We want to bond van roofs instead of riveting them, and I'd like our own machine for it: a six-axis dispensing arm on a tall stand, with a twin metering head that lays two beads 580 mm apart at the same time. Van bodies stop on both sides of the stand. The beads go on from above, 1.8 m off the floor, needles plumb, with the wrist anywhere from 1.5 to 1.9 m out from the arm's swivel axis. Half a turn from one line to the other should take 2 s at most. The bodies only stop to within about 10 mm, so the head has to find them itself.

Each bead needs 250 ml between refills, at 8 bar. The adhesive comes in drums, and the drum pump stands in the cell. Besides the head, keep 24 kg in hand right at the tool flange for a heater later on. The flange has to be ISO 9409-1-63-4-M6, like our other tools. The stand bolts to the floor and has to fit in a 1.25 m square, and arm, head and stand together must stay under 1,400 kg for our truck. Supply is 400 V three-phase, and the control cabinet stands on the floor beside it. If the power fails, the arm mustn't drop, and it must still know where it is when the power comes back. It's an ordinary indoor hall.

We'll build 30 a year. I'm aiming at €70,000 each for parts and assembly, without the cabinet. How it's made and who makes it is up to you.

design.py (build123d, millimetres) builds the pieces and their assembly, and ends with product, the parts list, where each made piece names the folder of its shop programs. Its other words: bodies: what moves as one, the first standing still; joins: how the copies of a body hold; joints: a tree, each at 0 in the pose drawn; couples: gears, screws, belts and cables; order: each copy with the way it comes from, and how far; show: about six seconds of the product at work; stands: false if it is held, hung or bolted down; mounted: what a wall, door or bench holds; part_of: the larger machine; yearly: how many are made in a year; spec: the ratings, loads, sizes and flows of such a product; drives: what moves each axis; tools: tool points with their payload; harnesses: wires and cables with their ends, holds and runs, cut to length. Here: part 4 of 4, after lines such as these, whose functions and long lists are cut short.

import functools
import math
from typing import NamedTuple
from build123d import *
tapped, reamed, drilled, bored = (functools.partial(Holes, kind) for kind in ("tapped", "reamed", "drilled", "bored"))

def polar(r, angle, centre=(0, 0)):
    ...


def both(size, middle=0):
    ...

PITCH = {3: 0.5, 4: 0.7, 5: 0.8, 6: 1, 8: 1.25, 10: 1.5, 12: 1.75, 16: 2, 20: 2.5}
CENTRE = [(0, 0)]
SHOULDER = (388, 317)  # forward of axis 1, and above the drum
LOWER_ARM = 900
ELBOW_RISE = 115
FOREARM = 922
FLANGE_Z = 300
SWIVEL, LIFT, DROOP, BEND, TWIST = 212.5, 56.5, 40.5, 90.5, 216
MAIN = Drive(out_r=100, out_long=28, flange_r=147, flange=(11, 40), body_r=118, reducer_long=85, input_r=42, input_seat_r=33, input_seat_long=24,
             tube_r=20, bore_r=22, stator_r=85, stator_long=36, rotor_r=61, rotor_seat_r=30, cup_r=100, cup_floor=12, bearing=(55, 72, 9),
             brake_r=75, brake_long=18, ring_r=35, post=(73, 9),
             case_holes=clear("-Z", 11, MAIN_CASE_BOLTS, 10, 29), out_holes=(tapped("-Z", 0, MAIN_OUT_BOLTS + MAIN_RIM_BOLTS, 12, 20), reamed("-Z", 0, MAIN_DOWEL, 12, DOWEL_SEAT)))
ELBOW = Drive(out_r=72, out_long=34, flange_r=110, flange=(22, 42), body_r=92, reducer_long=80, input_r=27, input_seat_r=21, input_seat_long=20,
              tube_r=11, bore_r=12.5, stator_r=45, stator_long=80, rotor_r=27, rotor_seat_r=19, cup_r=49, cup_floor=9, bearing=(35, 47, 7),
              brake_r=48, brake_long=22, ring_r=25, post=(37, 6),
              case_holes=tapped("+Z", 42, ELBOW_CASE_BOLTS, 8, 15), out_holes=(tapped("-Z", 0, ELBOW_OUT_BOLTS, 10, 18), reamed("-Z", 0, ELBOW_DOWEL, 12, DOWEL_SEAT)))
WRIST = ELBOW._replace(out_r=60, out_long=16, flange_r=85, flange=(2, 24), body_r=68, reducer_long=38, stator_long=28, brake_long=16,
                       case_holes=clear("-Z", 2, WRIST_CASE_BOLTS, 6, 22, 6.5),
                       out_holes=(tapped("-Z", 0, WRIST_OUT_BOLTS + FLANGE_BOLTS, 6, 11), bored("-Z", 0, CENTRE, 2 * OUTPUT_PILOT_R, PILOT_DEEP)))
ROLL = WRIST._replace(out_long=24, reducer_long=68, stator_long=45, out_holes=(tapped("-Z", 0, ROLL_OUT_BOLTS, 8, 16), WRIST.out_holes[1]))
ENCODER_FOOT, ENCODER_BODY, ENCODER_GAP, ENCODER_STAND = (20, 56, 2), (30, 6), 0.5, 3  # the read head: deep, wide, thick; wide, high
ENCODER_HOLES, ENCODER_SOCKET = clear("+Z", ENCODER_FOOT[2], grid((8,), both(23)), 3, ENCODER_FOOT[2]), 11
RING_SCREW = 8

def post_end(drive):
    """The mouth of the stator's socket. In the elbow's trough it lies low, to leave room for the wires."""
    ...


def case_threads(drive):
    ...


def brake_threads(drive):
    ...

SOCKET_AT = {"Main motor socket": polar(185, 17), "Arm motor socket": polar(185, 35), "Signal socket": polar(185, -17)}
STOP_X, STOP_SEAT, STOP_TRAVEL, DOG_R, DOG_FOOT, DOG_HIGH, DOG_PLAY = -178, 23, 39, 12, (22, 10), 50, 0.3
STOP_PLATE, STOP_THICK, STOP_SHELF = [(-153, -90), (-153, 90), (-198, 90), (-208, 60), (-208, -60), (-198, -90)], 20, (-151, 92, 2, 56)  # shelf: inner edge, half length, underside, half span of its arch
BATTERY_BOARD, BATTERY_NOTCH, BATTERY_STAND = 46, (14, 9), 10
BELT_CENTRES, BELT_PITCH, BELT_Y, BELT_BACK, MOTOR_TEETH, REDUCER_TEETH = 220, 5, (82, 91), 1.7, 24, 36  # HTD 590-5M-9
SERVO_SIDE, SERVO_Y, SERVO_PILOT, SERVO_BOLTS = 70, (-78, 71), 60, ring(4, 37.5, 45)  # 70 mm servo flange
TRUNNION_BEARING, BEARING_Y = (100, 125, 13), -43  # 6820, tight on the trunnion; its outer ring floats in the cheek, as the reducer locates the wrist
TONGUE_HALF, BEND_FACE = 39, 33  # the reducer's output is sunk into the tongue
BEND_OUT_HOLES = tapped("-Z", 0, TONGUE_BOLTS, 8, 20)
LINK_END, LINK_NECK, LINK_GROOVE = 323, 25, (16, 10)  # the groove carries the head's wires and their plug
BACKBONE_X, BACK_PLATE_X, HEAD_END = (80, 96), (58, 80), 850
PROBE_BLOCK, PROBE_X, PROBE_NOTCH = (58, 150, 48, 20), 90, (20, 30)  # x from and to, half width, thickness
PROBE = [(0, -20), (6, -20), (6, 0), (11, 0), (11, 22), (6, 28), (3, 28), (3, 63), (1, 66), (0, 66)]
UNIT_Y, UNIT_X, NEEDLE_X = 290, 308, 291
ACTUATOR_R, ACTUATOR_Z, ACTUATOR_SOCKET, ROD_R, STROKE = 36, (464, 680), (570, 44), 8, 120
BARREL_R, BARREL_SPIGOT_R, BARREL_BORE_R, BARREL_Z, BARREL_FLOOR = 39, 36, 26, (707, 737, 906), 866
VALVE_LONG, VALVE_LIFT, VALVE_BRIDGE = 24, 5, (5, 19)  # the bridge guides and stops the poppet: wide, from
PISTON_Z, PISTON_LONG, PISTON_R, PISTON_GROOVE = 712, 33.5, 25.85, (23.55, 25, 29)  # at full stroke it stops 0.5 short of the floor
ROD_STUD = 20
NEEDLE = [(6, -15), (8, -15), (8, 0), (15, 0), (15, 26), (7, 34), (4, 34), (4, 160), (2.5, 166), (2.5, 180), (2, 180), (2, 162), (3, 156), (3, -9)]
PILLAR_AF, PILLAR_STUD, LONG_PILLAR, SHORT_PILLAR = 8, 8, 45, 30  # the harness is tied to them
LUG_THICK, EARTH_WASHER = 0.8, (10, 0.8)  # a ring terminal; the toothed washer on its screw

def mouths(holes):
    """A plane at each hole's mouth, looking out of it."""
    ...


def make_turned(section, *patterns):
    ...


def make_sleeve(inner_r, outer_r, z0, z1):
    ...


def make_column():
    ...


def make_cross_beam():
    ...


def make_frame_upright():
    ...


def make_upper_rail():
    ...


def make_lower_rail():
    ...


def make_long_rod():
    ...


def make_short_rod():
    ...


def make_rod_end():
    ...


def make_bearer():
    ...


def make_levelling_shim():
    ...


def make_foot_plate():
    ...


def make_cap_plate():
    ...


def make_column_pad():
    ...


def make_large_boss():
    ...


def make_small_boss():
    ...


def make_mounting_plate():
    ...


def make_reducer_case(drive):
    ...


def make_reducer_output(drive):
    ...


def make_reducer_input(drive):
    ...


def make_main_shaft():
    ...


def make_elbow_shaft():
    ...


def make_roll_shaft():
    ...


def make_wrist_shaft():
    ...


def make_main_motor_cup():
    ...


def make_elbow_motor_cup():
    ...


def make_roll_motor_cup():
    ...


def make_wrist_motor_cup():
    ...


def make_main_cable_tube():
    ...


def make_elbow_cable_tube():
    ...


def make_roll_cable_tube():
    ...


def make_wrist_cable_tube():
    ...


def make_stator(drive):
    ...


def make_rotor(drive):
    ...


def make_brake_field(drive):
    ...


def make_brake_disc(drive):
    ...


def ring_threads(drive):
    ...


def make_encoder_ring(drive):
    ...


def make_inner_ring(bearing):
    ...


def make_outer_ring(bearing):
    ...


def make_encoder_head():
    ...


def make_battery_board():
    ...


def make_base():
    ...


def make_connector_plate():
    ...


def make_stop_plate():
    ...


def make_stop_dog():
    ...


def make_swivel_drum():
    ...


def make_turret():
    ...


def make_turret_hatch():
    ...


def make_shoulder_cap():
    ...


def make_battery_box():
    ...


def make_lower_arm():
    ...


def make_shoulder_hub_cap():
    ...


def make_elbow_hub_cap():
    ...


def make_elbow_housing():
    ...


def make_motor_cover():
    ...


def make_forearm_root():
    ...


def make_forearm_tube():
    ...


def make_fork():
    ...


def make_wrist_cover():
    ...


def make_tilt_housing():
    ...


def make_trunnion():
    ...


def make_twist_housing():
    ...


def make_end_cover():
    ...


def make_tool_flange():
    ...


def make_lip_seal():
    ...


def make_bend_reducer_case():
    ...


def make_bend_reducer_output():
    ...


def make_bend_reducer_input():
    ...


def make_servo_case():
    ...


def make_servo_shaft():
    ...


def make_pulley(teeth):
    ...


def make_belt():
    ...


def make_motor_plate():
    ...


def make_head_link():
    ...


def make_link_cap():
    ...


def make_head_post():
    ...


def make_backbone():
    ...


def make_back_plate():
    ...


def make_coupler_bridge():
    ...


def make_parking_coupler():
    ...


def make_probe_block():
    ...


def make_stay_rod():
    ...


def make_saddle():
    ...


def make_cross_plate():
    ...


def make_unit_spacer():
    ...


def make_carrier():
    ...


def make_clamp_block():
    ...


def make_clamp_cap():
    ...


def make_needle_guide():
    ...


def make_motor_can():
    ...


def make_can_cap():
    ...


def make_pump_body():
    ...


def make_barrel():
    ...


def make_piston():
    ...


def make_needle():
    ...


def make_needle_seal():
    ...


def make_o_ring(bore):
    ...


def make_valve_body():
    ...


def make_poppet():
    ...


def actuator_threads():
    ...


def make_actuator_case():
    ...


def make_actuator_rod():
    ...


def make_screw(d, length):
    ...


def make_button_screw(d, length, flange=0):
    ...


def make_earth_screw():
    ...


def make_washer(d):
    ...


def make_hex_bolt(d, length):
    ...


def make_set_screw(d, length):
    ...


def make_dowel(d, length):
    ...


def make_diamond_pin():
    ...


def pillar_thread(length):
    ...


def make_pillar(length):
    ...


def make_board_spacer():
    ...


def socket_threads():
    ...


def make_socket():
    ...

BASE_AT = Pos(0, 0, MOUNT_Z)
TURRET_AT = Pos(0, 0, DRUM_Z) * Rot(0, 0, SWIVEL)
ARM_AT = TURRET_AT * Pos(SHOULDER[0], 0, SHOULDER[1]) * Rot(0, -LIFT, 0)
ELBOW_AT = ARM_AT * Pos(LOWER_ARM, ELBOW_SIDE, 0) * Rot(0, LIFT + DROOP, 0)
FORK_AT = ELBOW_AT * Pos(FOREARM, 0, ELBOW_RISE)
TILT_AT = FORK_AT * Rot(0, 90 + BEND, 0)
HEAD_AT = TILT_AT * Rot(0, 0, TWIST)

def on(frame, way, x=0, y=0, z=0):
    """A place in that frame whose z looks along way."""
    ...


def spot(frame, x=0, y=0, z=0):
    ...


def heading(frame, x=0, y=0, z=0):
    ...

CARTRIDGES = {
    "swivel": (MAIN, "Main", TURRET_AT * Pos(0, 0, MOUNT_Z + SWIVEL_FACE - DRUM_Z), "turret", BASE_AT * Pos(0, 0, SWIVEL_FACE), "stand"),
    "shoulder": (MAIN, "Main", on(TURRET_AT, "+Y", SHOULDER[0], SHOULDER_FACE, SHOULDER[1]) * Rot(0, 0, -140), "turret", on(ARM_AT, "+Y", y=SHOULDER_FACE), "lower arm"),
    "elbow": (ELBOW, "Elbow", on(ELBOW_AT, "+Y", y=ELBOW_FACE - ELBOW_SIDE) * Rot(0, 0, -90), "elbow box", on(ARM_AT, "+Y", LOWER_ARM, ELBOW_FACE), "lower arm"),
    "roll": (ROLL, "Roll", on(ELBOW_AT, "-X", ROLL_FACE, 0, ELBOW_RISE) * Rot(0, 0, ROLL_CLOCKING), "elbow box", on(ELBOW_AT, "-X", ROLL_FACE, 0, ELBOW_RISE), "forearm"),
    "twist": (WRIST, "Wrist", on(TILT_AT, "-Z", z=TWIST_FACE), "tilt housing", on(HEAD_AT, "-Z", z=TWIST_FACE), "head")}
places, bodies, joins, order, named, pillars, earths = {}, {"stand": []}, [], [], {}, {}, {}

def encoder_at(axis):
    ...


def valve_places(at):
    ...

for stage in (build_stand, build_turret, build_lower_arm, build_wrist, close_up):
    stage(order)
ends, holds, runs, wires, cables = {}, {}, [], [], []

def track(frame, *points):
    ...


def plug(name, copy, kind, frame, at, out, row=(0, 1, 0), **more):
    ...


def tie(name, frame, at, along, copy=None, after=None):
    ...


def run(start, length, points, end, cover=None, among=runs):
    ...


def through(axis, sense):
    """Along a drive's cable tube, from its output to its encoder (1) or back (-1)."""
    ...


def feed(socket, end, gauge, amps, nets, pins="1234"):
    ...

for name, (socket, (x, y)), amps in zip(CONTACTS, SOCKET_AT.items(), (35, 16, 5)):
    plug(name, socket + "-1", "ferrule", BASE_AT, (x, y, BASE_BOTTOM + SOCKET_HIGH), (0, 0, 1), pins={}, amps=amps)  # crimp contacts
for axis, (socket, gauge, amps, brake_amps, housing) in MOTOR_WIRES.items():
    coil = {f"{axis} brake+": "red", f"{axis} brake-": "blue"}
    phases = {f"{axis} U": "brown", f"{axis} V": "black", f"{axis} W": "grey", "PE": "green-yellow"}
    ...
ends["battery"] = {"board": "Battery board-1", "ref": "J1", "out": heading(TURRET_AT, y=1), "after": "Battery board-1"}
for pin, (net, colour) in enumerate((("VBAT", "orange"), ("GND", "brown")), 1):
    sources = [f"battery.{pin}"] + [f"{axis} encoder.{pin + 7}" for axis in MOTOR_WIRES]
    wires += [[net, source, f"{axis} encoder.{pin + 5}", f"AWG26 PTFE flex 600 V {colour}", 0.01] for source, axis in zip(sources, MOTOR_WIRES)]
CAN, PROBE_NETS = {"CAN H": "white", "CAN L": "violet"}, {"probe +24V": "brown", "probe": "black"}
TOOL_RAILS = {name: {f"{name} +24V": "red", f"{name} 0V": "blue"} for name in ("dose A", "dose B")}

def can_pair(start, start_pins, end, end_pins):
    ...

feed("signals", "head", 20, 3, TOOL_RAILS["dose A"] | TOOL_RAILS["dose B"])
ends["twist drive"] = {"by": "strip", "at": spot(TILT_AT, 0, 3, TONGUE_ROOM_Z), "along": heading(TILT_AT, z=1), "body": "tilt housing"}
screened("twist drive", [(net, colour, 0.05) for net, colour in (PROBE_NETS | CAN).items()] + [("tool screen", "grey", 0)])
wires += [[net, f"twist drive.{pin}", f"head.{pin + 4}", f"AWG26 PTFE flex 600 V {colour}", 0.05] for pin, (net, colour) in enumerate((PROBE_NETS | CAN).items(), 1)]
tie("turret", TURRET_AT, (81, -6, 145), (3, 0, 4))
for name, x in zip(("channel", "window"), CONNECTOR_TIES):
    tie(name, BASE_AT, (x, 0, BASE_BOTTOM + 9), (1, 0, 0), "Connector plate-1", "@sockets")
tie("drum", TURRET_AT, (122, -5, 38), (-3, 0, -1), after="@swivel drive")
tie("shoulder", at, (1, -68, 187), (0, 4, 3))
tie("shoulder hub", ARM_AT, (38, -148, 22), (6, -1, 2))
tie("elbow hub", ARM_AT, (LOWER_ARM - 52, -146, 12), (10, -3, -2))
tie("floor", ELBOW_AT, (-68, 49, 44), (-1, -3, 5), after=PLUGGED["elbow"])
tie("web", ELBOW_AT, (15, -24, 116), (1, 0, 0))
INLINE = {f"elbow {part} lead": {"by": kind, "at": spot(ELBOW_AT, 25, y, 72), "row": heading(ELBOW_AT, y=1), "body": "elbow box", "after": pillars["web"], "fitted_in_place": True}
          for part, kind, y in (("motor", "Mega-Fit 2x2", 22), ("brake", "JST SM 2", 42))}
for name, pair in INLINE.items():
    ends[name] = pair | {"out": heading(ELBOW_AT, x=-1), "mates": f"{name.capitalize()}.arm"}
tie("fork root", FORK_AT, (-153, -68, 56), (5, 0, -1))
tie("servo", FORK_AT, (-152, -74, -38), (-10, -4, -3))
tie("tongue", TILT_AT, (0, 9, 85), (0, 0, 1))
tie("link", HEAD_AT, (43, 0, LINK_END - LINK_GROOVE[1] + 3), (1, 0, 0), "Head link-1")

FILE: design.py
run("tongue", 283, through("twist", -1) + track(HEAD_AT, (0, 0, 285), (8, 0, 311), (24, 0, 317)), "link")
HEAD_PLUG = {"by": "Micro-Fit 2x4", "at": spot(HEAD_AT, 66, 0, LINK_END - 6), "row": heading(HEAD_AT, y=1), "body": "head", "after": "@head", "fitted_in_place": True}
ends["head"] = HEAD_PLUG | {"out": heading(HEAD_AT, x=-1), "mates": "Head.arm"}
run("link", 16, [], "head")
for link, socket, gauge, start, length, frame, out, points in (
        ("drum", "main motors", 12, "drum", 95, TURRET_AT, (-1, 0, 0), [(88, 0, 22), (86, 12, 8)]),
        ("shoulder hub", "main motors", 16, "shoulder hub", 165, ARM_AT, (1, 0, -1), [(72, -146, 18), (80, -136, -30), (62, -124, -56)]),
        ("floor", "arm motors", 16, "floor", 125, ELBOW_AT, (0, -1, 0), [(-80, 22, 62), (-92, -10, 36)]),
        ("cheek", "arm motors", 20, "fork root", 110, FORK_AT, (0, 0, 1), [(-112, -62, 42), (-90, -58, 12)]),
        ("bowl", "arm motors", 20, "twist drive", 95, TILT_AT, (2, 3, 0), [(10, -8, 72), (16, -12, 104)])):
    (screw, face), name = earths[link], link + " earth"
    ends[name] = {"on": screw, "by": "ring M5", "at": spot(face), "out": heading(frame, *out), "row": heading(face, z=1), "after": holds[link]["after"] if link in holds else screw, "fitted_in_place": True}
    feed(socket, name, gauge, 0, {"PE": "green-yellow"})
    run(start, length, track(frame, *points), name)

# The head has a harness of its own, and comes off at one plug.
head_runs, head_wires = [], [[net, f"arm.{pin + 4}", f"probe.{pin}", f"AWG26 PTFE {colour}", 0.01] for pin, (net, colour) in enumerate(PROBE_NETS.items(), 1)]
plug("probe", "Touch probe-1", "solder", HEAD_AT, (PROBE_X, 0, HEAD_END), (0, 0, -1), pitch=2)
tie("stay", HEAD_AT, (140, 11, 600), (0, 0, 1), "Stay rod-2")
run("arm", 340, track(HEAD_AT, (108, 0, 317), (124, 0, 333), (125, 0, 400), (125, 0, 465)), "stay", "white braid", head_runs)
run("stay", 295, track(HEAD_AT, (128, 20, 640), (108, 37, 665), (104, 37, 790), (98, 8, 818)), "probe", "white braid", head_runs)
for k, (sign, (name, rail)) in enumerate(zip((-1, 1), TOOL_RAILS.items())):
    plug(name, f"Actuator case-{k + 1}", "M8 4", HEAD_AT, (UNIT_X - ACTUATOR_SOCKET[1], sign * UNIT_Y, ACTUATOR_SOCKET[0]), (-1, 0, 0), keyed="each branch reaches only its own side")
    head_wires += [[net, f"arm.{pin + 2 * k}", f"{name}.{pin}", f"AWG20 PTFE {colour}", 3] for pin, (net, colour) in enumerate(rail.items(), 1)]
    for bar, y in ((" inner bar", 95), (" outer bar", 225)):
        tie(name + bar, HEAD_AT, (166, y * sign, 652), (0, sign, 0), "Cross plate-1")
    run("stay", 143, track(HEAD_AT, (152, 10 * sign, 640), (166, 60 * sign, 651)), name + " inner bar", "white braid", head_runs)
    run(name + " inner bar", 132, [], name + " outer bar", "white braid", head_runs)
    run(name + " outer bar", 160, track(HEAD_AT, (168, 258 * sign, 638), (185, 285 * sign, 585)), name, "white braid", head_runs)
head_harness = {"name": "Head", "after": "@head", "runs": head_runs, "wires": head_wires, "cables": [can_pair("arm", "78", "dose A", "34"), can_pair("dose A", "34", "dose B", "34")],
                "ends": {name: ends.pop(name) for name in ("probe", *TOOL_RAILS)} | {"arm": HEAD_PLUG | {"out": heading(HEAD_AT, x=1), "mates": "Arm.head"}},
                "holds": {name: holds.pop(name) for name in list(holds) if name.startswith(("stay", "dose"))}}

# The elbow drive's sockets lie deep in the trough, so it gets two short leads on the bench.
harnesses = []
for (name, pair), length, points in zip(INLINE.items(), (190, 150), ([(8, 68, -30), (30, 74, -5), (42, 66, 36), (62, 44, 64), (60, 24, 72)], [(24, 68, -22), (40, 72, 6), (44, 68, 46), (56, 54, 68)])):
    end, lead = name.removesuffix(" lead"), []
    run(end, length, track(ELBOW_AT, *points), "arm", "twisted", lead)
    harnesses.append({"name": name.capitalize(), "after": "Elbow cable tube-1", "runs": lead, "ends": {end: ends.pop(end), "arm": pair | {"out": heading(ELBOW_AT, x=1), "mates": "Arm." + name}},
                      "wires": [[net, pin.replace(name, "arm"), pin.replace(name, end), *size] for net, _, pin, *size in wires if pin.startswith(name)]})

# Each stator's thermistor leads run round the encoder ring to the read head.
for axis, (drive, _, at, *_) in CARTRIDGES.items():
    r, z, lead = drive.ring_r + 12, drive.brake_end + 2, []
    plug("winding", named[axis]["stator"], "lead", at, (-drive.post[0], -drive.post[1], post_end(drive) - 1), (0, -1, 3), (1, 0, 0), pitch=1.2)
    plug("input", named[axis]["encoder"], "JST GH 2", encoder_at(axis), (ENCODER_SOCKET, -11, ENCODER_BODY[1]), (0, 0, 1))
    run("winding", 95 if drive is MAIN else 70, track(at, (*polar(r + 2, 215), z + 6)), "dab", "twisted", lead)
    run("dab", 90 if drive is MAIN else 70, track(at, (*polar(r + 2, 305), z + 12), (*polar(r + 2, 332), z + 22)), "input", "twisted", lead)
    harnesses.append({"name": f"{axis.capitalize()} thermistor", "after": named[axis]["last"], "ends": {name: ends.pop(name) for name in ("winding", "input")}, "runs": lead,
                      "holds": {"dab": {"by": "glue", "on": named[axis]["brake"], "at": spot(at, 0, -r, z - 1), "along": heading(at, x=1)}},
                      "wires": [[f"{axis} T{pin}", f"winding.{pin}", f"input.{pin}", "AWG26 PTFE 600 V white", 0.001] for pin in (1, 2)]})
harnesses += [{"name": "Arm", "after": "@swivel drive", "ends": ends, "holds": holds, "runs": runs, "wires": wires, "cables": cables}, head_harness]

# ---------------------------------------------------------------- pieces

STEEL, IRON, CAST_ALLOY, ALLOY = "mild steel S235", "ductile iron", "aluminium A356", "aluminium 6061-T6"
WHITE, ANODISED = "white paint", "aluminium"


def threads(*patterns):
    return [{"male": False, "d": holes.d, "pitch": PITCH[holes.d], "from": spot(mouth.location), "to": spot(mouth.location, z=-holes.depth)}
            for holes in patterns if holes.kind == "tapped" for mouth in mouths(holes)]


def stud(d, z0, z1):
    return [{"male": True, "d": d, "pitch": PITCH[d], "from": [0, 0, z0], "to": [0, 0, z1]}]


def unit(name, grams, finish="steel", material="steel", **more):
    return {"bought": name, "grams": grams, "finish": finish, "material": material, **more}


MADE = [
    (STEEL, WHITE, ["Column", "Cross beam", "Foot plate", "Cap plate", "Mounting plate", "Frame upright", "Upper rail", "Lower rail", "Long rod", "Short rod", "Rod end", "Bearer",
                    "Column pad", "Large boss", "Small boss", "Turret hatch"]),
    (IRON, WHITE, ["Base", "Swivel drum", "Turret"]),
    (CAST_ALLOY, WHITE, ["Lower arm", "Elbow housing", "Fork", "Tilt housing", "Wrist cover"]),
    (ALLOY, WHITE, ["Shoulder cap", "Shoulder hub cap", "Elbow hub cap", "Forearm root", "Forearm tube", "Twist housing", "End cover"]),
    (ALLOY, WHITE, ["Link cap", "Head post", "Backbone", "Back plate", "Coupler bridge", "Parking coupler", "Probe block", "Stay rod", "Saddle", "Cross plate", "Unit spacer", "Carrier",
                    "Clamp block", "Clamp cap", "Needle guide", "Motor can", "Can cap", "Pump body", "Barrel"]),
    (ALLOY, ANODISED, ["Main motor cup", "Elbow motor cup", "Roll motor cup", "Wrist motor cup"]),
    ("steel C45", WHITE, ["Head link"]),
    ("aluminium 7075-T6", ANODISED, ["Trunnion"]),
    ("steel C45", "steel", ["Main shaft", "Elbow shaft", "Roll shaft", "Wrist shaft"]),
    ("alloy steel 42CrMo4", "nickel", ["Tool flange"]),
    ("alloy steel 42CrMo4", "blackened steel", ["Stop dog"]),
    ("stainless steel 304", "stainless steel", ["Main cable tube", "Elbow cable tube", "Roll cable tube", "Wrist cable tube"]),
    (STEEL, "zinc steel", ["Motor plate", "Levelling shim", "Connector plate", "Stop plate"]),
    ("acetal (POM)", "white plastic", ["Piston"]),
    ("ASA", "white plastic", ["Motor cover"]),
    ("PA12", "white plastic", ["Battery box"]),
    ("FR4", "green plastic", ["Battery board"])]
pieces = {name: {"folder": name.lower().replace(" ", "_"), "material": material, "finish": finish} for material, finish, names in MADE for name in names}

for size, drive, reducer, reducer_grams, motor, motor_grams in (
        ("Main", MAIN, "sealed hollow cycloidal reducer 161:1, 2800 N m, with angular contact main bearings", (20000, 6400, 1400), "170x36, 400 V, 22 N m, 14 A, 95 V per 1000 rpm", (2700, 2200)),
        ("Elbow", ELBOW, "sealed hollow cycloidal reducer 185:1, 1225 N m, with angular contact main bearings", (9400, 4000, 500), "90x80, 400 V, 8.6 N m, 6 A, 87 V per 1000 rpm", (2200, 700)),
        ("Roll", ROLL, "sealed hollow cycloidal reducer 119:1, 410 N m, with angular contact main bearings for 1650 N m of tilt (3300 in a stop)", (5300, 1900, 350), "90x45, 400 V, 4.5 N m, 3.5 A", (1250, 390)),
        ("Wrist", WRIST, "sealed hollow flat strain wave reducer size 40, 100:1, 185 N m, with crossed roller bearing", (2500, 1200, 190), "90x28, 400 V, 2.6 N m, 2.5 A", (780, 240))):
    pieces |= {
        f"{size} reducer case": unit(reducer, reducer_grams[0], WHITE, threads=threads(*case_threads(drive))),
        f"{size} reducer output": unit(reducer, reducer_grams[1], threads=threads(*drive.out_holes)),
        f"{size} reducer input": unit(reducer, reducer_grams[2]),
        f"{size} stator": unit(f"frameless servo motor {motor}, with Pt1000", motor_grams[0], "copper"),
        f"{size} rotor": unit(f"frameless servo motor {motor}, with Pt1000", motor_grams[1], "blackened steel")}
for size, drive, bearing, ring_grams in (("Large", MAIN, 6811, 42), ("Small", WRIST, 6807, 14)):
    pieces |= {
        f"{size} bearing inner ring": unit(f"ball bearing {bearing}-2RS", ring_grams),
        f"{size} bearing outer ring": unit(f"ball bearing {bearing}-2RS", ring_grams),
        f"{size} encoder ring": unit(f"inductive encoder scale ring {2 * drive.ring_r} mm", 2 * drive.ring_r, "blackened steel", threads=threads(*ring_threads(drive)))}
for size, drive, brake, brake_grams in (("Large", MAIN, 30, (1700, 250)), ("Elbow", ELBOW, 13, (780, 75)), ("Small", WRIST, 8, (520, 60))):
    pieces |= {
        f"{size} brake field": unit(f"spring-applied brake 24 V, {brake} N m", brake_grams[0], "blackened steel", threads=threads(*brake_threads(drive))),
        f"{size} brake disc": unit(f"spring-applied brake 24 V, {brake} N m", brake_grams[1])}
for valve, name in (("Refill", "screw-in check valve M16 with docking cone, opens at 0.5 bar"), ("Outlet", "screw-in check valve M16, opens at 2 bar")):
    pieces |= {f"{valve} valve": unit(name, 22, "stainless steel", "stainless steel 304", threads=stud(16, 0, VALVE_LONG)), f"{valve} poppet": unit(name, 2, "stainless steel", "stainless steel 304")}
for socket, contacts in zip(SOCKET_AT, ("10 crimp contacts, 630 V, 35 A", "19 crimp contacts, 630 V, 16 A", "61 crimp contacts, 60 V, 5 A")):
    pieces[socket] = unit(f"round flange socket with clip-in insert, {contacts}, keyed metal shell", 70, "nickel", "aluminium", threads=threads(socket_threads()))
BEND_UNIT = "sealed high-torque strain wave reducer size 40, 160:1, 382 N m, with input shaft and crossed roller bearing"
SERVO = "AC servo motor 70 mm, 400 V, 1400 W, 2.2 N m at 6000 rpm, with 24 V brake of 3 N m, thermistor and multi-turn absolute encoder"
ACTUATOR = f"ball screw linear actuator 24 V 72 W, 2500 N, stroke {STROKE}, with CAN servo drive"
SCREWS = sorted(tuple(map(int, name[7:].split("x"))) for name in places if name.startswith("Screw M"))
pieces |= {f"Screw M{d}x{length}": {"bought": f"ISO4762 M{d}x{length}", "finish": "blackened steel"} for d, length in SCREWS}
pieces |= {f"Tie pillar {length}": unit(f"hexagon pillar M5x{length}, male and female", round(0.42 * length), "zinc steel", threads=stud(5, 0, -PILLAR_STUD) + threads(pillar_thread(length)))
           for length in (LONG_PILLAR, SHORT_PILLAR)}
pieces |= {
    "Bend reducer case": unit(BEND_UNIT, 2400),
    "Bend reducer output": unit(BEND_UNIT, 1800, threads=threads(BEND_OUT_HOLES)),
    "Bend reducer input": unit(BEND_UNIT, 130),
    "Bend servo case": unit(SERVO, 2500, "black paint", "aluminium", threads=threads(tapped("+Z", SERVO_Y[1], SERVO_BOLTS, 5, 9))),
    "Bend servo shaft": unit(SERVO, 350),
    "Motor pulley": unit(f"timing pulley HTD {MOTOR_TEETH}-5M-9, keyed bore 14", 75),
    "Reducer pulley": unit(f"timing pulley HTD {REDUCER_TEETH}-5M-9, keyed bore 14, no flanges", 175),
    "Belt": unit("timing belt HTD 590-5M-9", 22, "black rubber", "rubber CR"),
    "Trunnion bearing inner ring": unit("ball bearing 6820-2RS", 150),
    "Trunnion bearing outer ring": unit("ball bearing 6820-2RS", 160),
    "Lip seal": unit("rotary shaft seal 80x95x5", 20, "black rubber", "rubber NBR"),
    "Encoder head": unit("read head of an inductive absolute encoder, 19 bits and a battery-backed turn count, 5 V, RS-485, with thermistor input", 12, "black plastic", "PBT-GF30"),
    "Earth screw": unit("earth screw M5x10 with captive toothed washer", 3, "zinc steel", threads=stud(5, 0, EARTH_WASHER[1] - 10)),
    "Pillar head": unit("flanged button screw M5x8", 2, "zinc steel", threads=stud(5, 0, -8)),
    "Diamond pin": unit("diamond locating pin 12x30, ground to m6", 24),
    "Washer M8": unit("washer ISO 7092 M8, 300 HV", 1.5),
    "Washer M10": {"bought": "ISO7089 M10"},
    "Washer M12": {"bought": "ISO7089 M12"},
    "Ring screw": {"bought": "ISO4026 M3x8"},
    "Socket screw": {"bought": "ISO7380 M3x8"},
    "Shoulder cap seal": {"bought": "ORING 136x3", "material": "rubber NBR"},
    "Elbow cap seal": {"bought": "ORING 110x3", "material": "rubber NBR"},
    "Guide dowel": {"bought": "ISO2338 4x24"},
    "Dowel 12x24": {"bought": "ISO2338 12x24"},
    "Actuator case": unit(ACTUATOR, 1600, "black paint", "aluminium", threads=threads(actuator_threads())),
    "Actuator rod": unit(ACTUATOR, 250, threads=stud(10, PISTON_Z, PISTON_Z + ROD_STUD)),
    "Needle": unit("dispensing needle, 6 mm bore, 4 mm tip, M16 hub", 190, "stainless steel", "stainless steel 304", threads=stud(16, 0, NEEDLE[0][1])),
    "Touch probe": unit("plunger touch switch M12, 24 V, with solder lugs", 60, "stainless steel", "stainless steel 304", threads=stud(12, 0, PROBE[0][1])),
    "Board spacer": unit("hexagon spacer M3x10, male and female", 2, "brass", "brass", threads=stud(3, 0, -6) + threads(tapped("+Z", BATTERY_STAND, CENTRE, 3, 6))),
    "Piston seal": {"bought": "ORING 46x3", "material": "rubber FKM"},
    "Needle seal": unit("sealing ring DIN 7603 A 16x22x1.5", 2, "copper", "copper"),
    "Hatch screw": {"bought": "ISO7380 M4x10"},
    "Cover insert": {"bought": "INSERT M4x8"},
    "Can screw": {"bought": "ISO7380 M4x10"},
    "Barrel pin": {"bought": "ISO4026 M6x16"},
    "Drain plug": {"bought": "ISO4026 M16x12"},
    "Inspection plug": {"bought": "ISO4017 M16x12"},
    "Dowel 12x30": {"bought": "ISO2338 12x30"},
    "Dowel 6x12": {"bought": "ISO2338 6x12"}}

# ---------------------------------------------------------------- motion

# carrier, link, place whose z is the axis, range from this pose, rated and peak N m, degrees a second
# Each rating is the lesser of the reducer's own and of what the motor gives through it, at 80% (cycloidal) or 75% (strain wave).
AXES = {
    "swivel": ("stand", "turret", CARTRIDGES["swivel"][2], both(180), 2800, 6500, 136),
    "shoulder": ("turret", "lower arm", CARTRIDGES["shoulder"][2], (LIFT - 150, LIFT + 30), 2800, 6500, 110),
    "elbow": ("lower arm", "elbow box", CARTRIDGES["elbow"][2], (-90 - LIFT - DROOP, 240 - LIFT - DROOP), 1225, 3000, 130),
    "roll": ("elbow box", "forearm", CARTRIDGES["roll"][2], both(360), 410, 1000, 200),
    "bend": ("forearm", "tilt housing", on(FORK_AT, "+Y", y=BEND_FACE), both(105, -BEND), 382, 840, 150),  # further on, the wrist drum meets the cheeks
    "twist": ("tilt housing", "head", CARTRIDGES["twist"][2], both(360), 185, 395, 240)}
RATIOS = {"swivel": 161, "shoulder": 161, "elbow": 185, "roll": 119, "bend": -160, "twist": -100}


def hinge(name, carrier, link, at, **more):
    return {"name": name, "type": "hinge", "on": carrier, "moves": link, "at": spot(at), "axis": heading(at, z=1), **more}


joints = [hinge(axis, carrier, link, at * Pos(0, 0, 14), range=list(span)) for axis, (carrier, link, at, span, *_) in AXES.items()]
couples = []
for axis, (drive, _, at, body, *_) in CARTRIDGES.items():
    ratio = RATIOS[axis] * (1 if AXES[axis][0] == body else -1)
    joints.append(hinge(axis + " rotor", body, axis + " rotor", at * Pos(0, 0, drive.cup_end - drive.bearing[2] / 2)))
    couples.append({"follows": axis + " rotor", "drive": axis, "ratio": ratio, "between": [named[axis]["entry"], named[axis]["output" if AXES[axis][0] == body else "case"]], "unit": True})
joints += [hinge("bend pulley", "forearm", "bend pulley", on(FORK_AT, "+Y", y=SERVO_Y[1])), hinge("bend rotor", "forearm", "bend rotor", on(FORK_AT, "+Y", -BELT_CENTRES, SERVO_Y[1]))]
couples += [{"follows": "bend pulley", "drive": "bend", "ratio": RATIOS["bend"], "between": ["Bend reducer input-1", "Bend reducer output-1"], "unit": True},
            {"follows": "bend rotor", "drive": "bend pulley", "between": ["Motor pulley-1", "Reducer pulley-1"], "belt": "Belt-1"}]
joints += [{"name": f"dose {k}", "type": "slide", "on": "head", "moves": f"plunger {k}", "at": spot(HEAD_AT, UNIT_X, y, ACTUATOR_Z[1]), "axis": heading(HEAD_AT, z=1), "range": [0, STROKE]}
           for y, k in zip(both(UNIT_Y), "AB")]
flows = []
for y, k in zip(both(UNIT_Y), "AB"):
    valves = valve_places(HEAD_AT * Pos(UNIT_X, y))
    joints += [{"name": f"{valve.lower()} {k}", "type": "slide", "on": "head", "moves": f"{valve.lower()} poppet {k}", "at": spot(at, z=VALVE_BRIDGE[1] + 1), "axis": heading(at, z=1),
                "range": [0, VALVE_LIFT], "holds_by": "load"} for valve, at in valves.items()]
    flows.append({"of": "adhesive", "bar": 8, "in": spot(valves["Refill"], z=2), "out": spot(HEAD_AT, NEEDLE_X, y, BARREL_Z[2] + NEEDLE[9][1] - 2), "bore": 3,
                  "open": {f"refill {k}": VALVE_LIFT, f"outlet {k}": VALVE_LIFT}, "shut": {f"refill {k}": VALVE_LIFT, f"outlet {k}": 0}})
joints.append({"name": "stop dog", "type": "slide", "on": "stand", "moves": "stop dog", "at": spot(BASE_AT, STOP_X, 0, STOP_SEAT + STOP_THICK / 2), "axis": [0, 1, 0], "range": list(both(STOP_TRAVEL))})
named["bend"] = dict(stator="Bend servo case-1", rotor="Bend servo shaft-1")
drives = [{"joint": axis, "by": [named[axis]["stator"], named[axis]["rotor"]], "rated": rated, "peak": peak, "speed": speed, "brake": True} for axis, (*_, rated, peak, speed) in AXES.items()]
drives += [{"joint": f"dose {k}", "by": [f"Actuator case-{n}", f"Actuator rod-{n}"], "rated": 2500, "peak": 3600, "speed": 20} for n, k in enumerate("AB", 1)]


def needles_down(reach, height, swivel, dose):
    """The joints' values with the needles plumb, and the wrist centre that far from axis 1 and above axis 2."""
    forward, forearm = reach - SHOULDER[0], math.hypot(FOREARM, ELBOW_RISE)
    span = math.hypot(forward, height)
    lift = math.degrees(math.atan2(height, forward) + math.acos((LOWER_ARM ** 2 + span ** 2 - forearm ** 2) / (2 * LOWER_ARM * span)))
    x, z = polar(LOWER_ARM, lift)
    droop = math.degrees(math.atan2(z - height, forward - x) + math.atan2(ELBOW_RISE, FOREARM))
    pose = {"swivel": swivel, "shoulder": LIFT - lift, "elbow": lift + droop - LIFT - DROOP, "roll": 0, "bend": 90 - droop - BEND, "twist": 30 - swivel, "dose A": dose, "dose B": dose}
    return {joint: round(value, 1) for joint, value in pose.items()}


# Between parts it sets the refill valves on the nozzles of the cell's drum pump, and the plungers give way at 1 bar, so the outlet valves stay shut.
# A new barrel is bled there with its plunger at the floor: the pump drives the air across the gap and out of the needle.
show = [{"move": needles_down(1500, -100, -30, 0), "seconds": 1.2}, {"move": needles_down(1500, -450, -30, 0), "seconds": 0.7},
        {"move": needles_down(1900, -450, -30, 30), "seconds": 1.5, "steady": True}, {"move": needles_down(1900, -450, 35, 80), "seconds": 2.5, "steady": True},
        {"move": needles_down(1700, 0, 35, 77) | {"roll": 50}, "seconds": 0.9}, {"move": dict.fromkeys(AXES, 0), "seconds": 1.2}]


def copies(piece, part):
    return [at * part for at in places[piece]]


if __name__ == "__main__":
    assembly = Compound(children=[
        *copies("Column", make_column()),  # Column
        *copies("Cross beam", make_cross_beam()),  # Cross beam
        *copies("Foot plate", make_foot_plate()),  # Foot plate
        *copies("Cap plate", make_cap_plate()),  # Cap plate
        *copies("Mounting plate", make_mounting_plate()),  # Mounting plate
        *copies("Frame upright", make_frame_upright()),  # Frame upright
        *copies("Upper rail", make_upper_rail()),  # Upper rail
        *copies("Lower rail", make_lower_rail()),  # Lower rail
        *copies("Long rod", make_long_rod()),  # Long rod
        *copies("Short rod", make_short_rod()),  # Short rod
        *copies("Column pad", make_column_pad()),  # Column pad
        *copies("Large boss", make_large_boss()),  # Large boss
        *copies("Small boss", make_small_boss()),  # Small boss
        *copies("Turret hatch", make_turret_hatch()),  # Turret hatch
        *copies("Base", make_base()),  # Base
        *copies("Swivel drum", make_swivel_drum()),  # Swivel drum
        *copies("Turret", make_turret()),  # Turret
        *copies("Lower arm", make_lower_arm()),  # Lower arm
        *copies("Elbow housing", make_elbow_housing()),  # Elbow housing
        *copies("Fork", make_fork()),  # Fork
        *copies("Tilt housing", make_tilt_housing()),  # Tilt housing
        *copies("Wrist cover", make_wrist_cover()),  # Wrist cover
        *copies("Shoulder cap", make_shoulder_cap()),  # Shoulder cap
        *copies("Shoulder hub cap", make_shoulder_hub_cap()),  # Shoulder hub cap
        *copies("Elbow hub cap", make_elbow_hub_cap()),  # Elbow hub cap
        *copies("Forearm root", make_forearm_root()),  # Forearm root
        *copies("Forearm tube", make_forearm_tube()),  # Forearm tube
        *copies("Twist housing", make_twist_housing()),  # Twist housing
        *copies("End cover", make_end_cover()),  # End cover
        *copies("Link cap", make_link_cap()),  # Link cap
        *copies("Head post", make_head_post()),  # Head post
        *copies("Backbone", make_backbone()),  # Backbone
        *copies("Back plate", make_back_plate()),  # Back plate
        *copies("Coupler bridge", make_coupler_bridge()),  # Coupler bridge
        *copies("Parking coupler", make_parking_coupler()),  # Parking coupler
        *copies("Probe block", make_probe_block()),  # Probe block
        *copies("Stay rod", make_stay_rod()),  # Stay rod
        *copies("Saddle", make_saddle()),  # Saddle
        *copies("Cross plate", make_cross_plate()),  # Cross plate
        *copies("Unit spacer", make_unit_spacer()),  # Unit spacer
        *copies("Carrier", make_carrier()),  # Carrier
        *copies("Clamp block", make_clamp_block()),  # Clamp block
        *copies("Clamp cap", make_clamp_cap()),  # Clamp cap
        *copies("Needle guide", make_needle_guide()),  # Needle guide
        *copies("Motor can", make_motor_can()),  # Motor can
        *copies("Can cap", make_can_cap()),  # Can cap
        *copies("Pump body", make_pump_body()),  # Pump body
        *copies("Barrel", make_barrel()),  # Barrel
        *copies("Main motor cup", make_main_motor_cup()),  # Main motor cup
        *copies("Elbow motor cup", make_elbow_motor_cup()),  # Elbow motor cup
        *copies("Roll motor cup", make_roll_motor_cup()),  # Roll motor cup
        *copies("Wrist motor cup", make_wrist_motor_cup()),  # Wrist motor cup
        *copies("Head link", make_head_link()),  # Head link
        *copies("Trunnion", make_trunnion()),  # Trunnion
        *copies("Main shaft", make_main_shaft()),  # Main shaft
        *copies("Elbow shaft", make_elbow_shaft()),  # Elbow shaft
        *copies("Roll shaft", make_roll_shaft()),  # Roll shaft
        *copies("Wrist shaft", make_wrist_shaft()),  # Wrist shaft
        *copies("Tool flange", make_tool_flange()),  # Tool flange
        *copies("Main cable tube", make_main_cable_tube()),  # Main cable tube
        *copies("Elbow cable tube", make_elbow_cable_tube()),  # Elbow cable tube
        *copies("Roll cable tube", make_roll_cable_tube()),  # Roll cable tube
        *copies("Wrist cable tube", make_wrist_cable_tube()),  # Wrist cable tube
        *copies("Motor plate", make_motor_plate()),  # Motor plate
        *copies("Piston", make_piston()),  # Piston
        *copies("Motor cover", make_motor_cover()),  # Motor cover
        *copies("Battery box", make_battery_box()),  # Battery box
        *copies("Rod end", make_rod_end()),  # Rod end
        *copies("Bearer", make_bearer()),  # Bearer
        *copies("Levelling shim", make_levelling_shim()),  # Levelling shim
        *copies("Connector plate", make_connector_plate()),  # Connector plate
        *copies("Stop plate", make_stop_plate()),  # Stop plate
        *copies("Stop dog", make_stop_dog()),  # Stop dog
        *copies("Battery board", make_battery_board()),  # Battery board
        *copies("Main reducer case", make_reducer_case(MAIN)),  # Main reducer case
        *copies("Main reducer output", make_reducer_output(MAIN)),  # Main reducer output
        *copies("Main reducer input", make_reducer_input(MAIN)),  # Main reducer input
        *copies("Main stator", make_stator(MAIN)),  # Main stator
        *copies("Main rotor", make_rotor(MAIN)),  # Main rotor
        *copies("Elbow reducer case", make_reducer_case(ELBOW)),  # Elbow reducer case
        *copies("Elbow reducer output", make_reducer_output(ELBOW)),  # Elbow reducer output
        *copies("Elbow reducer input", make_reducer_input(ELBOW)),  # Elbow reducer input
        *copies("Elbow stator", make_stator(ELBOW)),  # Elbow stator
        *copies("Elbow rotor", make_rotor(ELBOW)),  # Elbow rotor
        *copies("Roll reducer case", make_reducer_case(ROLL)),  # Roll reducer case
        *copies("Roll reducer output", make_reducer_output(ROLL)),  # Roll reducer output
        *copies("Roll reducer input", make_reducer_input(ROLL)),  # Roll reducer input
        *copies("Roll stator", make_stator(ROLL)),  # Roll stator
        *copies("Roll rotor", make_rotor(ROLL)),  # Roll rotor
        *copies("Wrist reducer case", make_reducer_case(WRIST)),  # Wrist reducer case
        *copies("Wrist reducer output", make_reducer_output(WRIST)),  # Wrist reducer output
        *copies("Wrist reducer input", make_reducer_input(WRIST)),  # Wrist reducer input
        *copies("Wrist stator", make_stator(WRIST)),  # Wrist stator
        *copies("Wrist rotor", make_rotor(WRIST)),  # Wrist rotor
        *copies("Large bearing inner ring", make_inner_ring(MAIN.bearing)),  # Large bearing inner ring
        *copies("Large bearing outer ring", make_outer_ring(MAIN.bearing)),  # Large bearing outer ring
        *copies("Large brake field", make_brake_field(MAIN)),  # Large brake field
        *copies("Large brake disc", make_brake_disc(MAIN)),  # Large brake disc
        *copies("Large encoder ring", make_encoder_ring(MAIN)),  # Large encoder ring
        *copies("Small bearing inner ring", make_inner_ring(WRIST.bearing)),  # Small bearing inner ring
        *copies("Small bearing outer ring", make_outer_ring(WRIST.bearing)),  # Small bearing outer ring
        *copies("Small brake field", make_brake_field(WRIST)),  # Small brake field
        *copies("Small brake disc", make_brake_disc(WRIST)),  # Small brake disc
        *copies("Small encoder ring", make_encoder_ring(WRIST)),  # Small encoder ring
        *copies("Screw M3x6", make_screw(3, 6)),  # Screw M3x6
        *copies("Screw M4x12", make_screw(4, 12)),  # Screw M4x12
        *copies("Screw M4x20", make_screw(4, 20)),  # Screw M4x20
        *copies("Screw M4x25", make_screw(4, 25)),  # Screw M4x25
        *copies("Screw M5x12", make_screw(5, 12)),  # Screw M5x12
        *copies("Screw M5x16", make_screw(5, 16)),  # Screw M5x16
        *copies("Screw M5x20", make_screw(5, 20)),  # Screw M5x20
        *copies("Screw M6x20", make_screw(6, 20)),  # Screw M6x20
        *copies("Screw M6x25", make_screw(6, 25)),  # Screw M6x25
        *copies("Screw M6x30", make_screw(6, 30)),  # Screw M6x30
        *copies("Screw M6x40", make_screw(6, 40)),  # Screw M6x40
        *copies("Screw M6x45", make_screw(6, 45)),  # Screw M6x45
        *copies("Screw M6x50", make_screw(6, 50)),  # Screw M6x50
        *copies("Screw M6x65", make_screw(6, 65)),  # Screw M6x65
        *copies("Screw M6x90", make_screw(6, 90)),  # Screw M6x90

        *copies("Screw M8x20", make_screw(8, 20)),  # Screw M8x20
        *copies("Screw M8x25", make_screw(8, 25)),  # Screw M8x25
        *copies("Screw M8x45", make_screw(8, 45)),  # Screw M8x45
        *copies("Screw M8x50", make_screw(8, 50)),  # Screw M8x50
        *copies("Screw M8x65", make_screw(8, 65)),  # Screw M8x65
        *copies("Screw M8x70", make_screw(8, 70)),  # Screw M8x70
        *copies("Screw M8x100", make_screw(8, 100)),  # Screw M8x100
        *copies("Screw M10x25", make_screw(10, 25)),  # Screw M10x25
        *copies("Screw M10x30", make_screw(10, 30)),  # Screw M10x30
        *copies("Screw M10x45", make_screw(10, 45)),  # Screw M10x45
        *copies("Screw M12x25", make_screw(12, 25)),  # Screw M12x25
        *copies("Screw M12x30", make_screw(12, 30)),  # Screw M12x30
        *copies("Screw M12x35", make_screw(12, 35)),  # Screw M12x35
        *copies("Screw M16x55", make_screw(16, 55)),  # Screw M16x55
        *copies("Screw M20x40", make_screw(20, 40)),  # Screw M20x40
        *copies("Screw M20x60", make_screw(20, 60)),  # Screw M20x60
        *copies("Screw M4x40", make_screw(4, 40)),  # Screw M4x40
        *copies("Screw M8x30", make_screw(8, 30)),  # Screw M8x30
        *copies("Tie pillar 45", make_pillar(LONG_PILLAR)),  # Tie pillar 45
        *copies("Tie pillar 30", make_pillar(SHORT_PILLAR)),  # Tie pillar 30
        *copies("Bend reducer case", make_bend_reducer_case()),  # Bend reducer case
        *copies("Bend reducer output", make_bend_reducer_output()),  # Bend reducer output
        *copies("Bend reducer input", make_bend_reducer_input()),  # Bend reducer input
        *copies("Bend servo case", make_servo_case()),  # Bend servo case
        *copies("Bend servo shaft", make_servo_shaft()),  # Bend servo shaft
        *copies("Motor pulley", make_pulley(MOTOR_TEETH)),  # Motor pulley
        *copies("Reducer pulley", make_pulley(REDUCER_TEETH)),  # Reducer pulley
        *copies("Belt", make_belt()),  # Belt
        *copies("Trunnion bearing inner ring", make_inner_ring(TRUNNION_BEARING)),  # Trunnion bearing inner ring
        *copies("Trunnion bearing outer ring", make_outer_ring(TRUNNION_BEARING)),  # Trunnion bearing outer ring
        *copies("Lip seal", make_lip_seal()),  # Lip seal
        *copies("Main motor socket", make_socket()),  # Main motor socket
        *copies("Arm motor socket", make_socket()),  # Arm motor socket
        *copies("Signal socket", make_socket()),  # Signal socket
        *copies("Encoder head", make_encoder_head()),  # Encoder head
        *copies("Elbow brake field", make_brake_field(ELBOW)),  # Elbow brake field
        *copies("Elbow brake disc", make_brake_disc(ELBOW)),  # Elbow brake disc
        *copies("Refill valve", make_valve_body()),  # Refill valve
        *copies("Refill poppet", make_poppet()),  # Refill poppet
        *copies("Outlet valve", make_valve_body()),  # Outlet valve
        *copies("Outlet poppet", make_poppet()),  # Outlet poppet
        *copies("Earth screw", make_earth_screw()),  # Earth screw
        *copies("Pillar head", make_button_screw(5, 8, 11.8)),  # Pillar head
        *copies("Socket screw", make_button_screw(3, 8)),  # Socket screw
        *copies("Ring screw", make_set_screw(3, RING_SCREW)),  # Ring screw
        *copies("Washer M8", make_washer(8)),  # Washer M8
        *copies("Washer M10", make_washer(10)),  # Washer M10
        *copies("Washer M12", make_washer(12)),  # Washer M12
        *copies("Shoulder cap seal", make_o_ring(136)),  # Shoulder cap seal
        *copies("Elbow cap seal", make_o_ring(110)),  # Elbow cap seal
        *copies("Diamond pin", make_diamond_pin()),  # Diamond pin
        *copies("Dowel 12x24", make_dowel(12, 24)),  # Dowel 12x24
        *copies("Guide dowel", make_dowel(4, 24)),  # Guide dowel
        *copies("Actuator case", make_actuator_case()),  # Actuator case
        *copies("Actuator rod", make_actuator_rod()),  # Actuator rod
        *copies("Needle", make_needle()),  # Needle
        *copies("Touch probe", make_turned(PROBE)),  # Touch probe
        *copies("Board spacer", make_board_spacer()),  # Board spacer
        *copies("Piston seal", make_o_ring(46)),  # Piston seal
        *copies("Needle seal", make_needle_seal()),  # Needle seal
        *copies("Hatch screw", make_button_screw(4, 10)),  # Hatch screw
        *copies("Cover insert", make_sleeve(2, 2.5, -8, 0)),  # Cover insert
        *copies("Can screw", make_button_screw(4, 10)),  # Can screw
        *copies("Barrel pin", make_set_screw(6, 16)),  # Barrel pin
        *copies("Drain plug", make_set_screw(16, 12)),  # Drain plug
        *copies("Inspection plug", make_hex_bolt(16, 12)),  # Inspection plug
        *copies("Dowel 12x30", make_dowel(12, 30)),  # Dowel 12x30
        *copies("Dowel 6x12", make_dowel(6, 12)),  # Dowel 6x12
    ])

product = {
    "name": "Six-axis dispensing arm on a tall stand",
    "yearly": 30,
    "pieces": pieces,
    "bodies": bodies,
    "joins": joins,
    "joints": joints,
    "couples": couples,
    "drives": drives,
    "tools": [{"on": "Tool flange-1", "at": spot(HEAD_AT, z=FLANGE_Z), "payload_kg": 24}],  # on top of the head as drawn: about 53 kg on the flange in all
    "harnesses": harnesses,
    "order": order,
    "show": show,
    "stands": False,
    "part_of": "dispensing cell",
    "mounted": [copy for copy in bodies["stand"] if copy.startswith("Foot plate")],  # on M20 anchors in the cell's floor
    "spec": {"grams": 1170000, "volts": 400,
             "flows": flows},
}
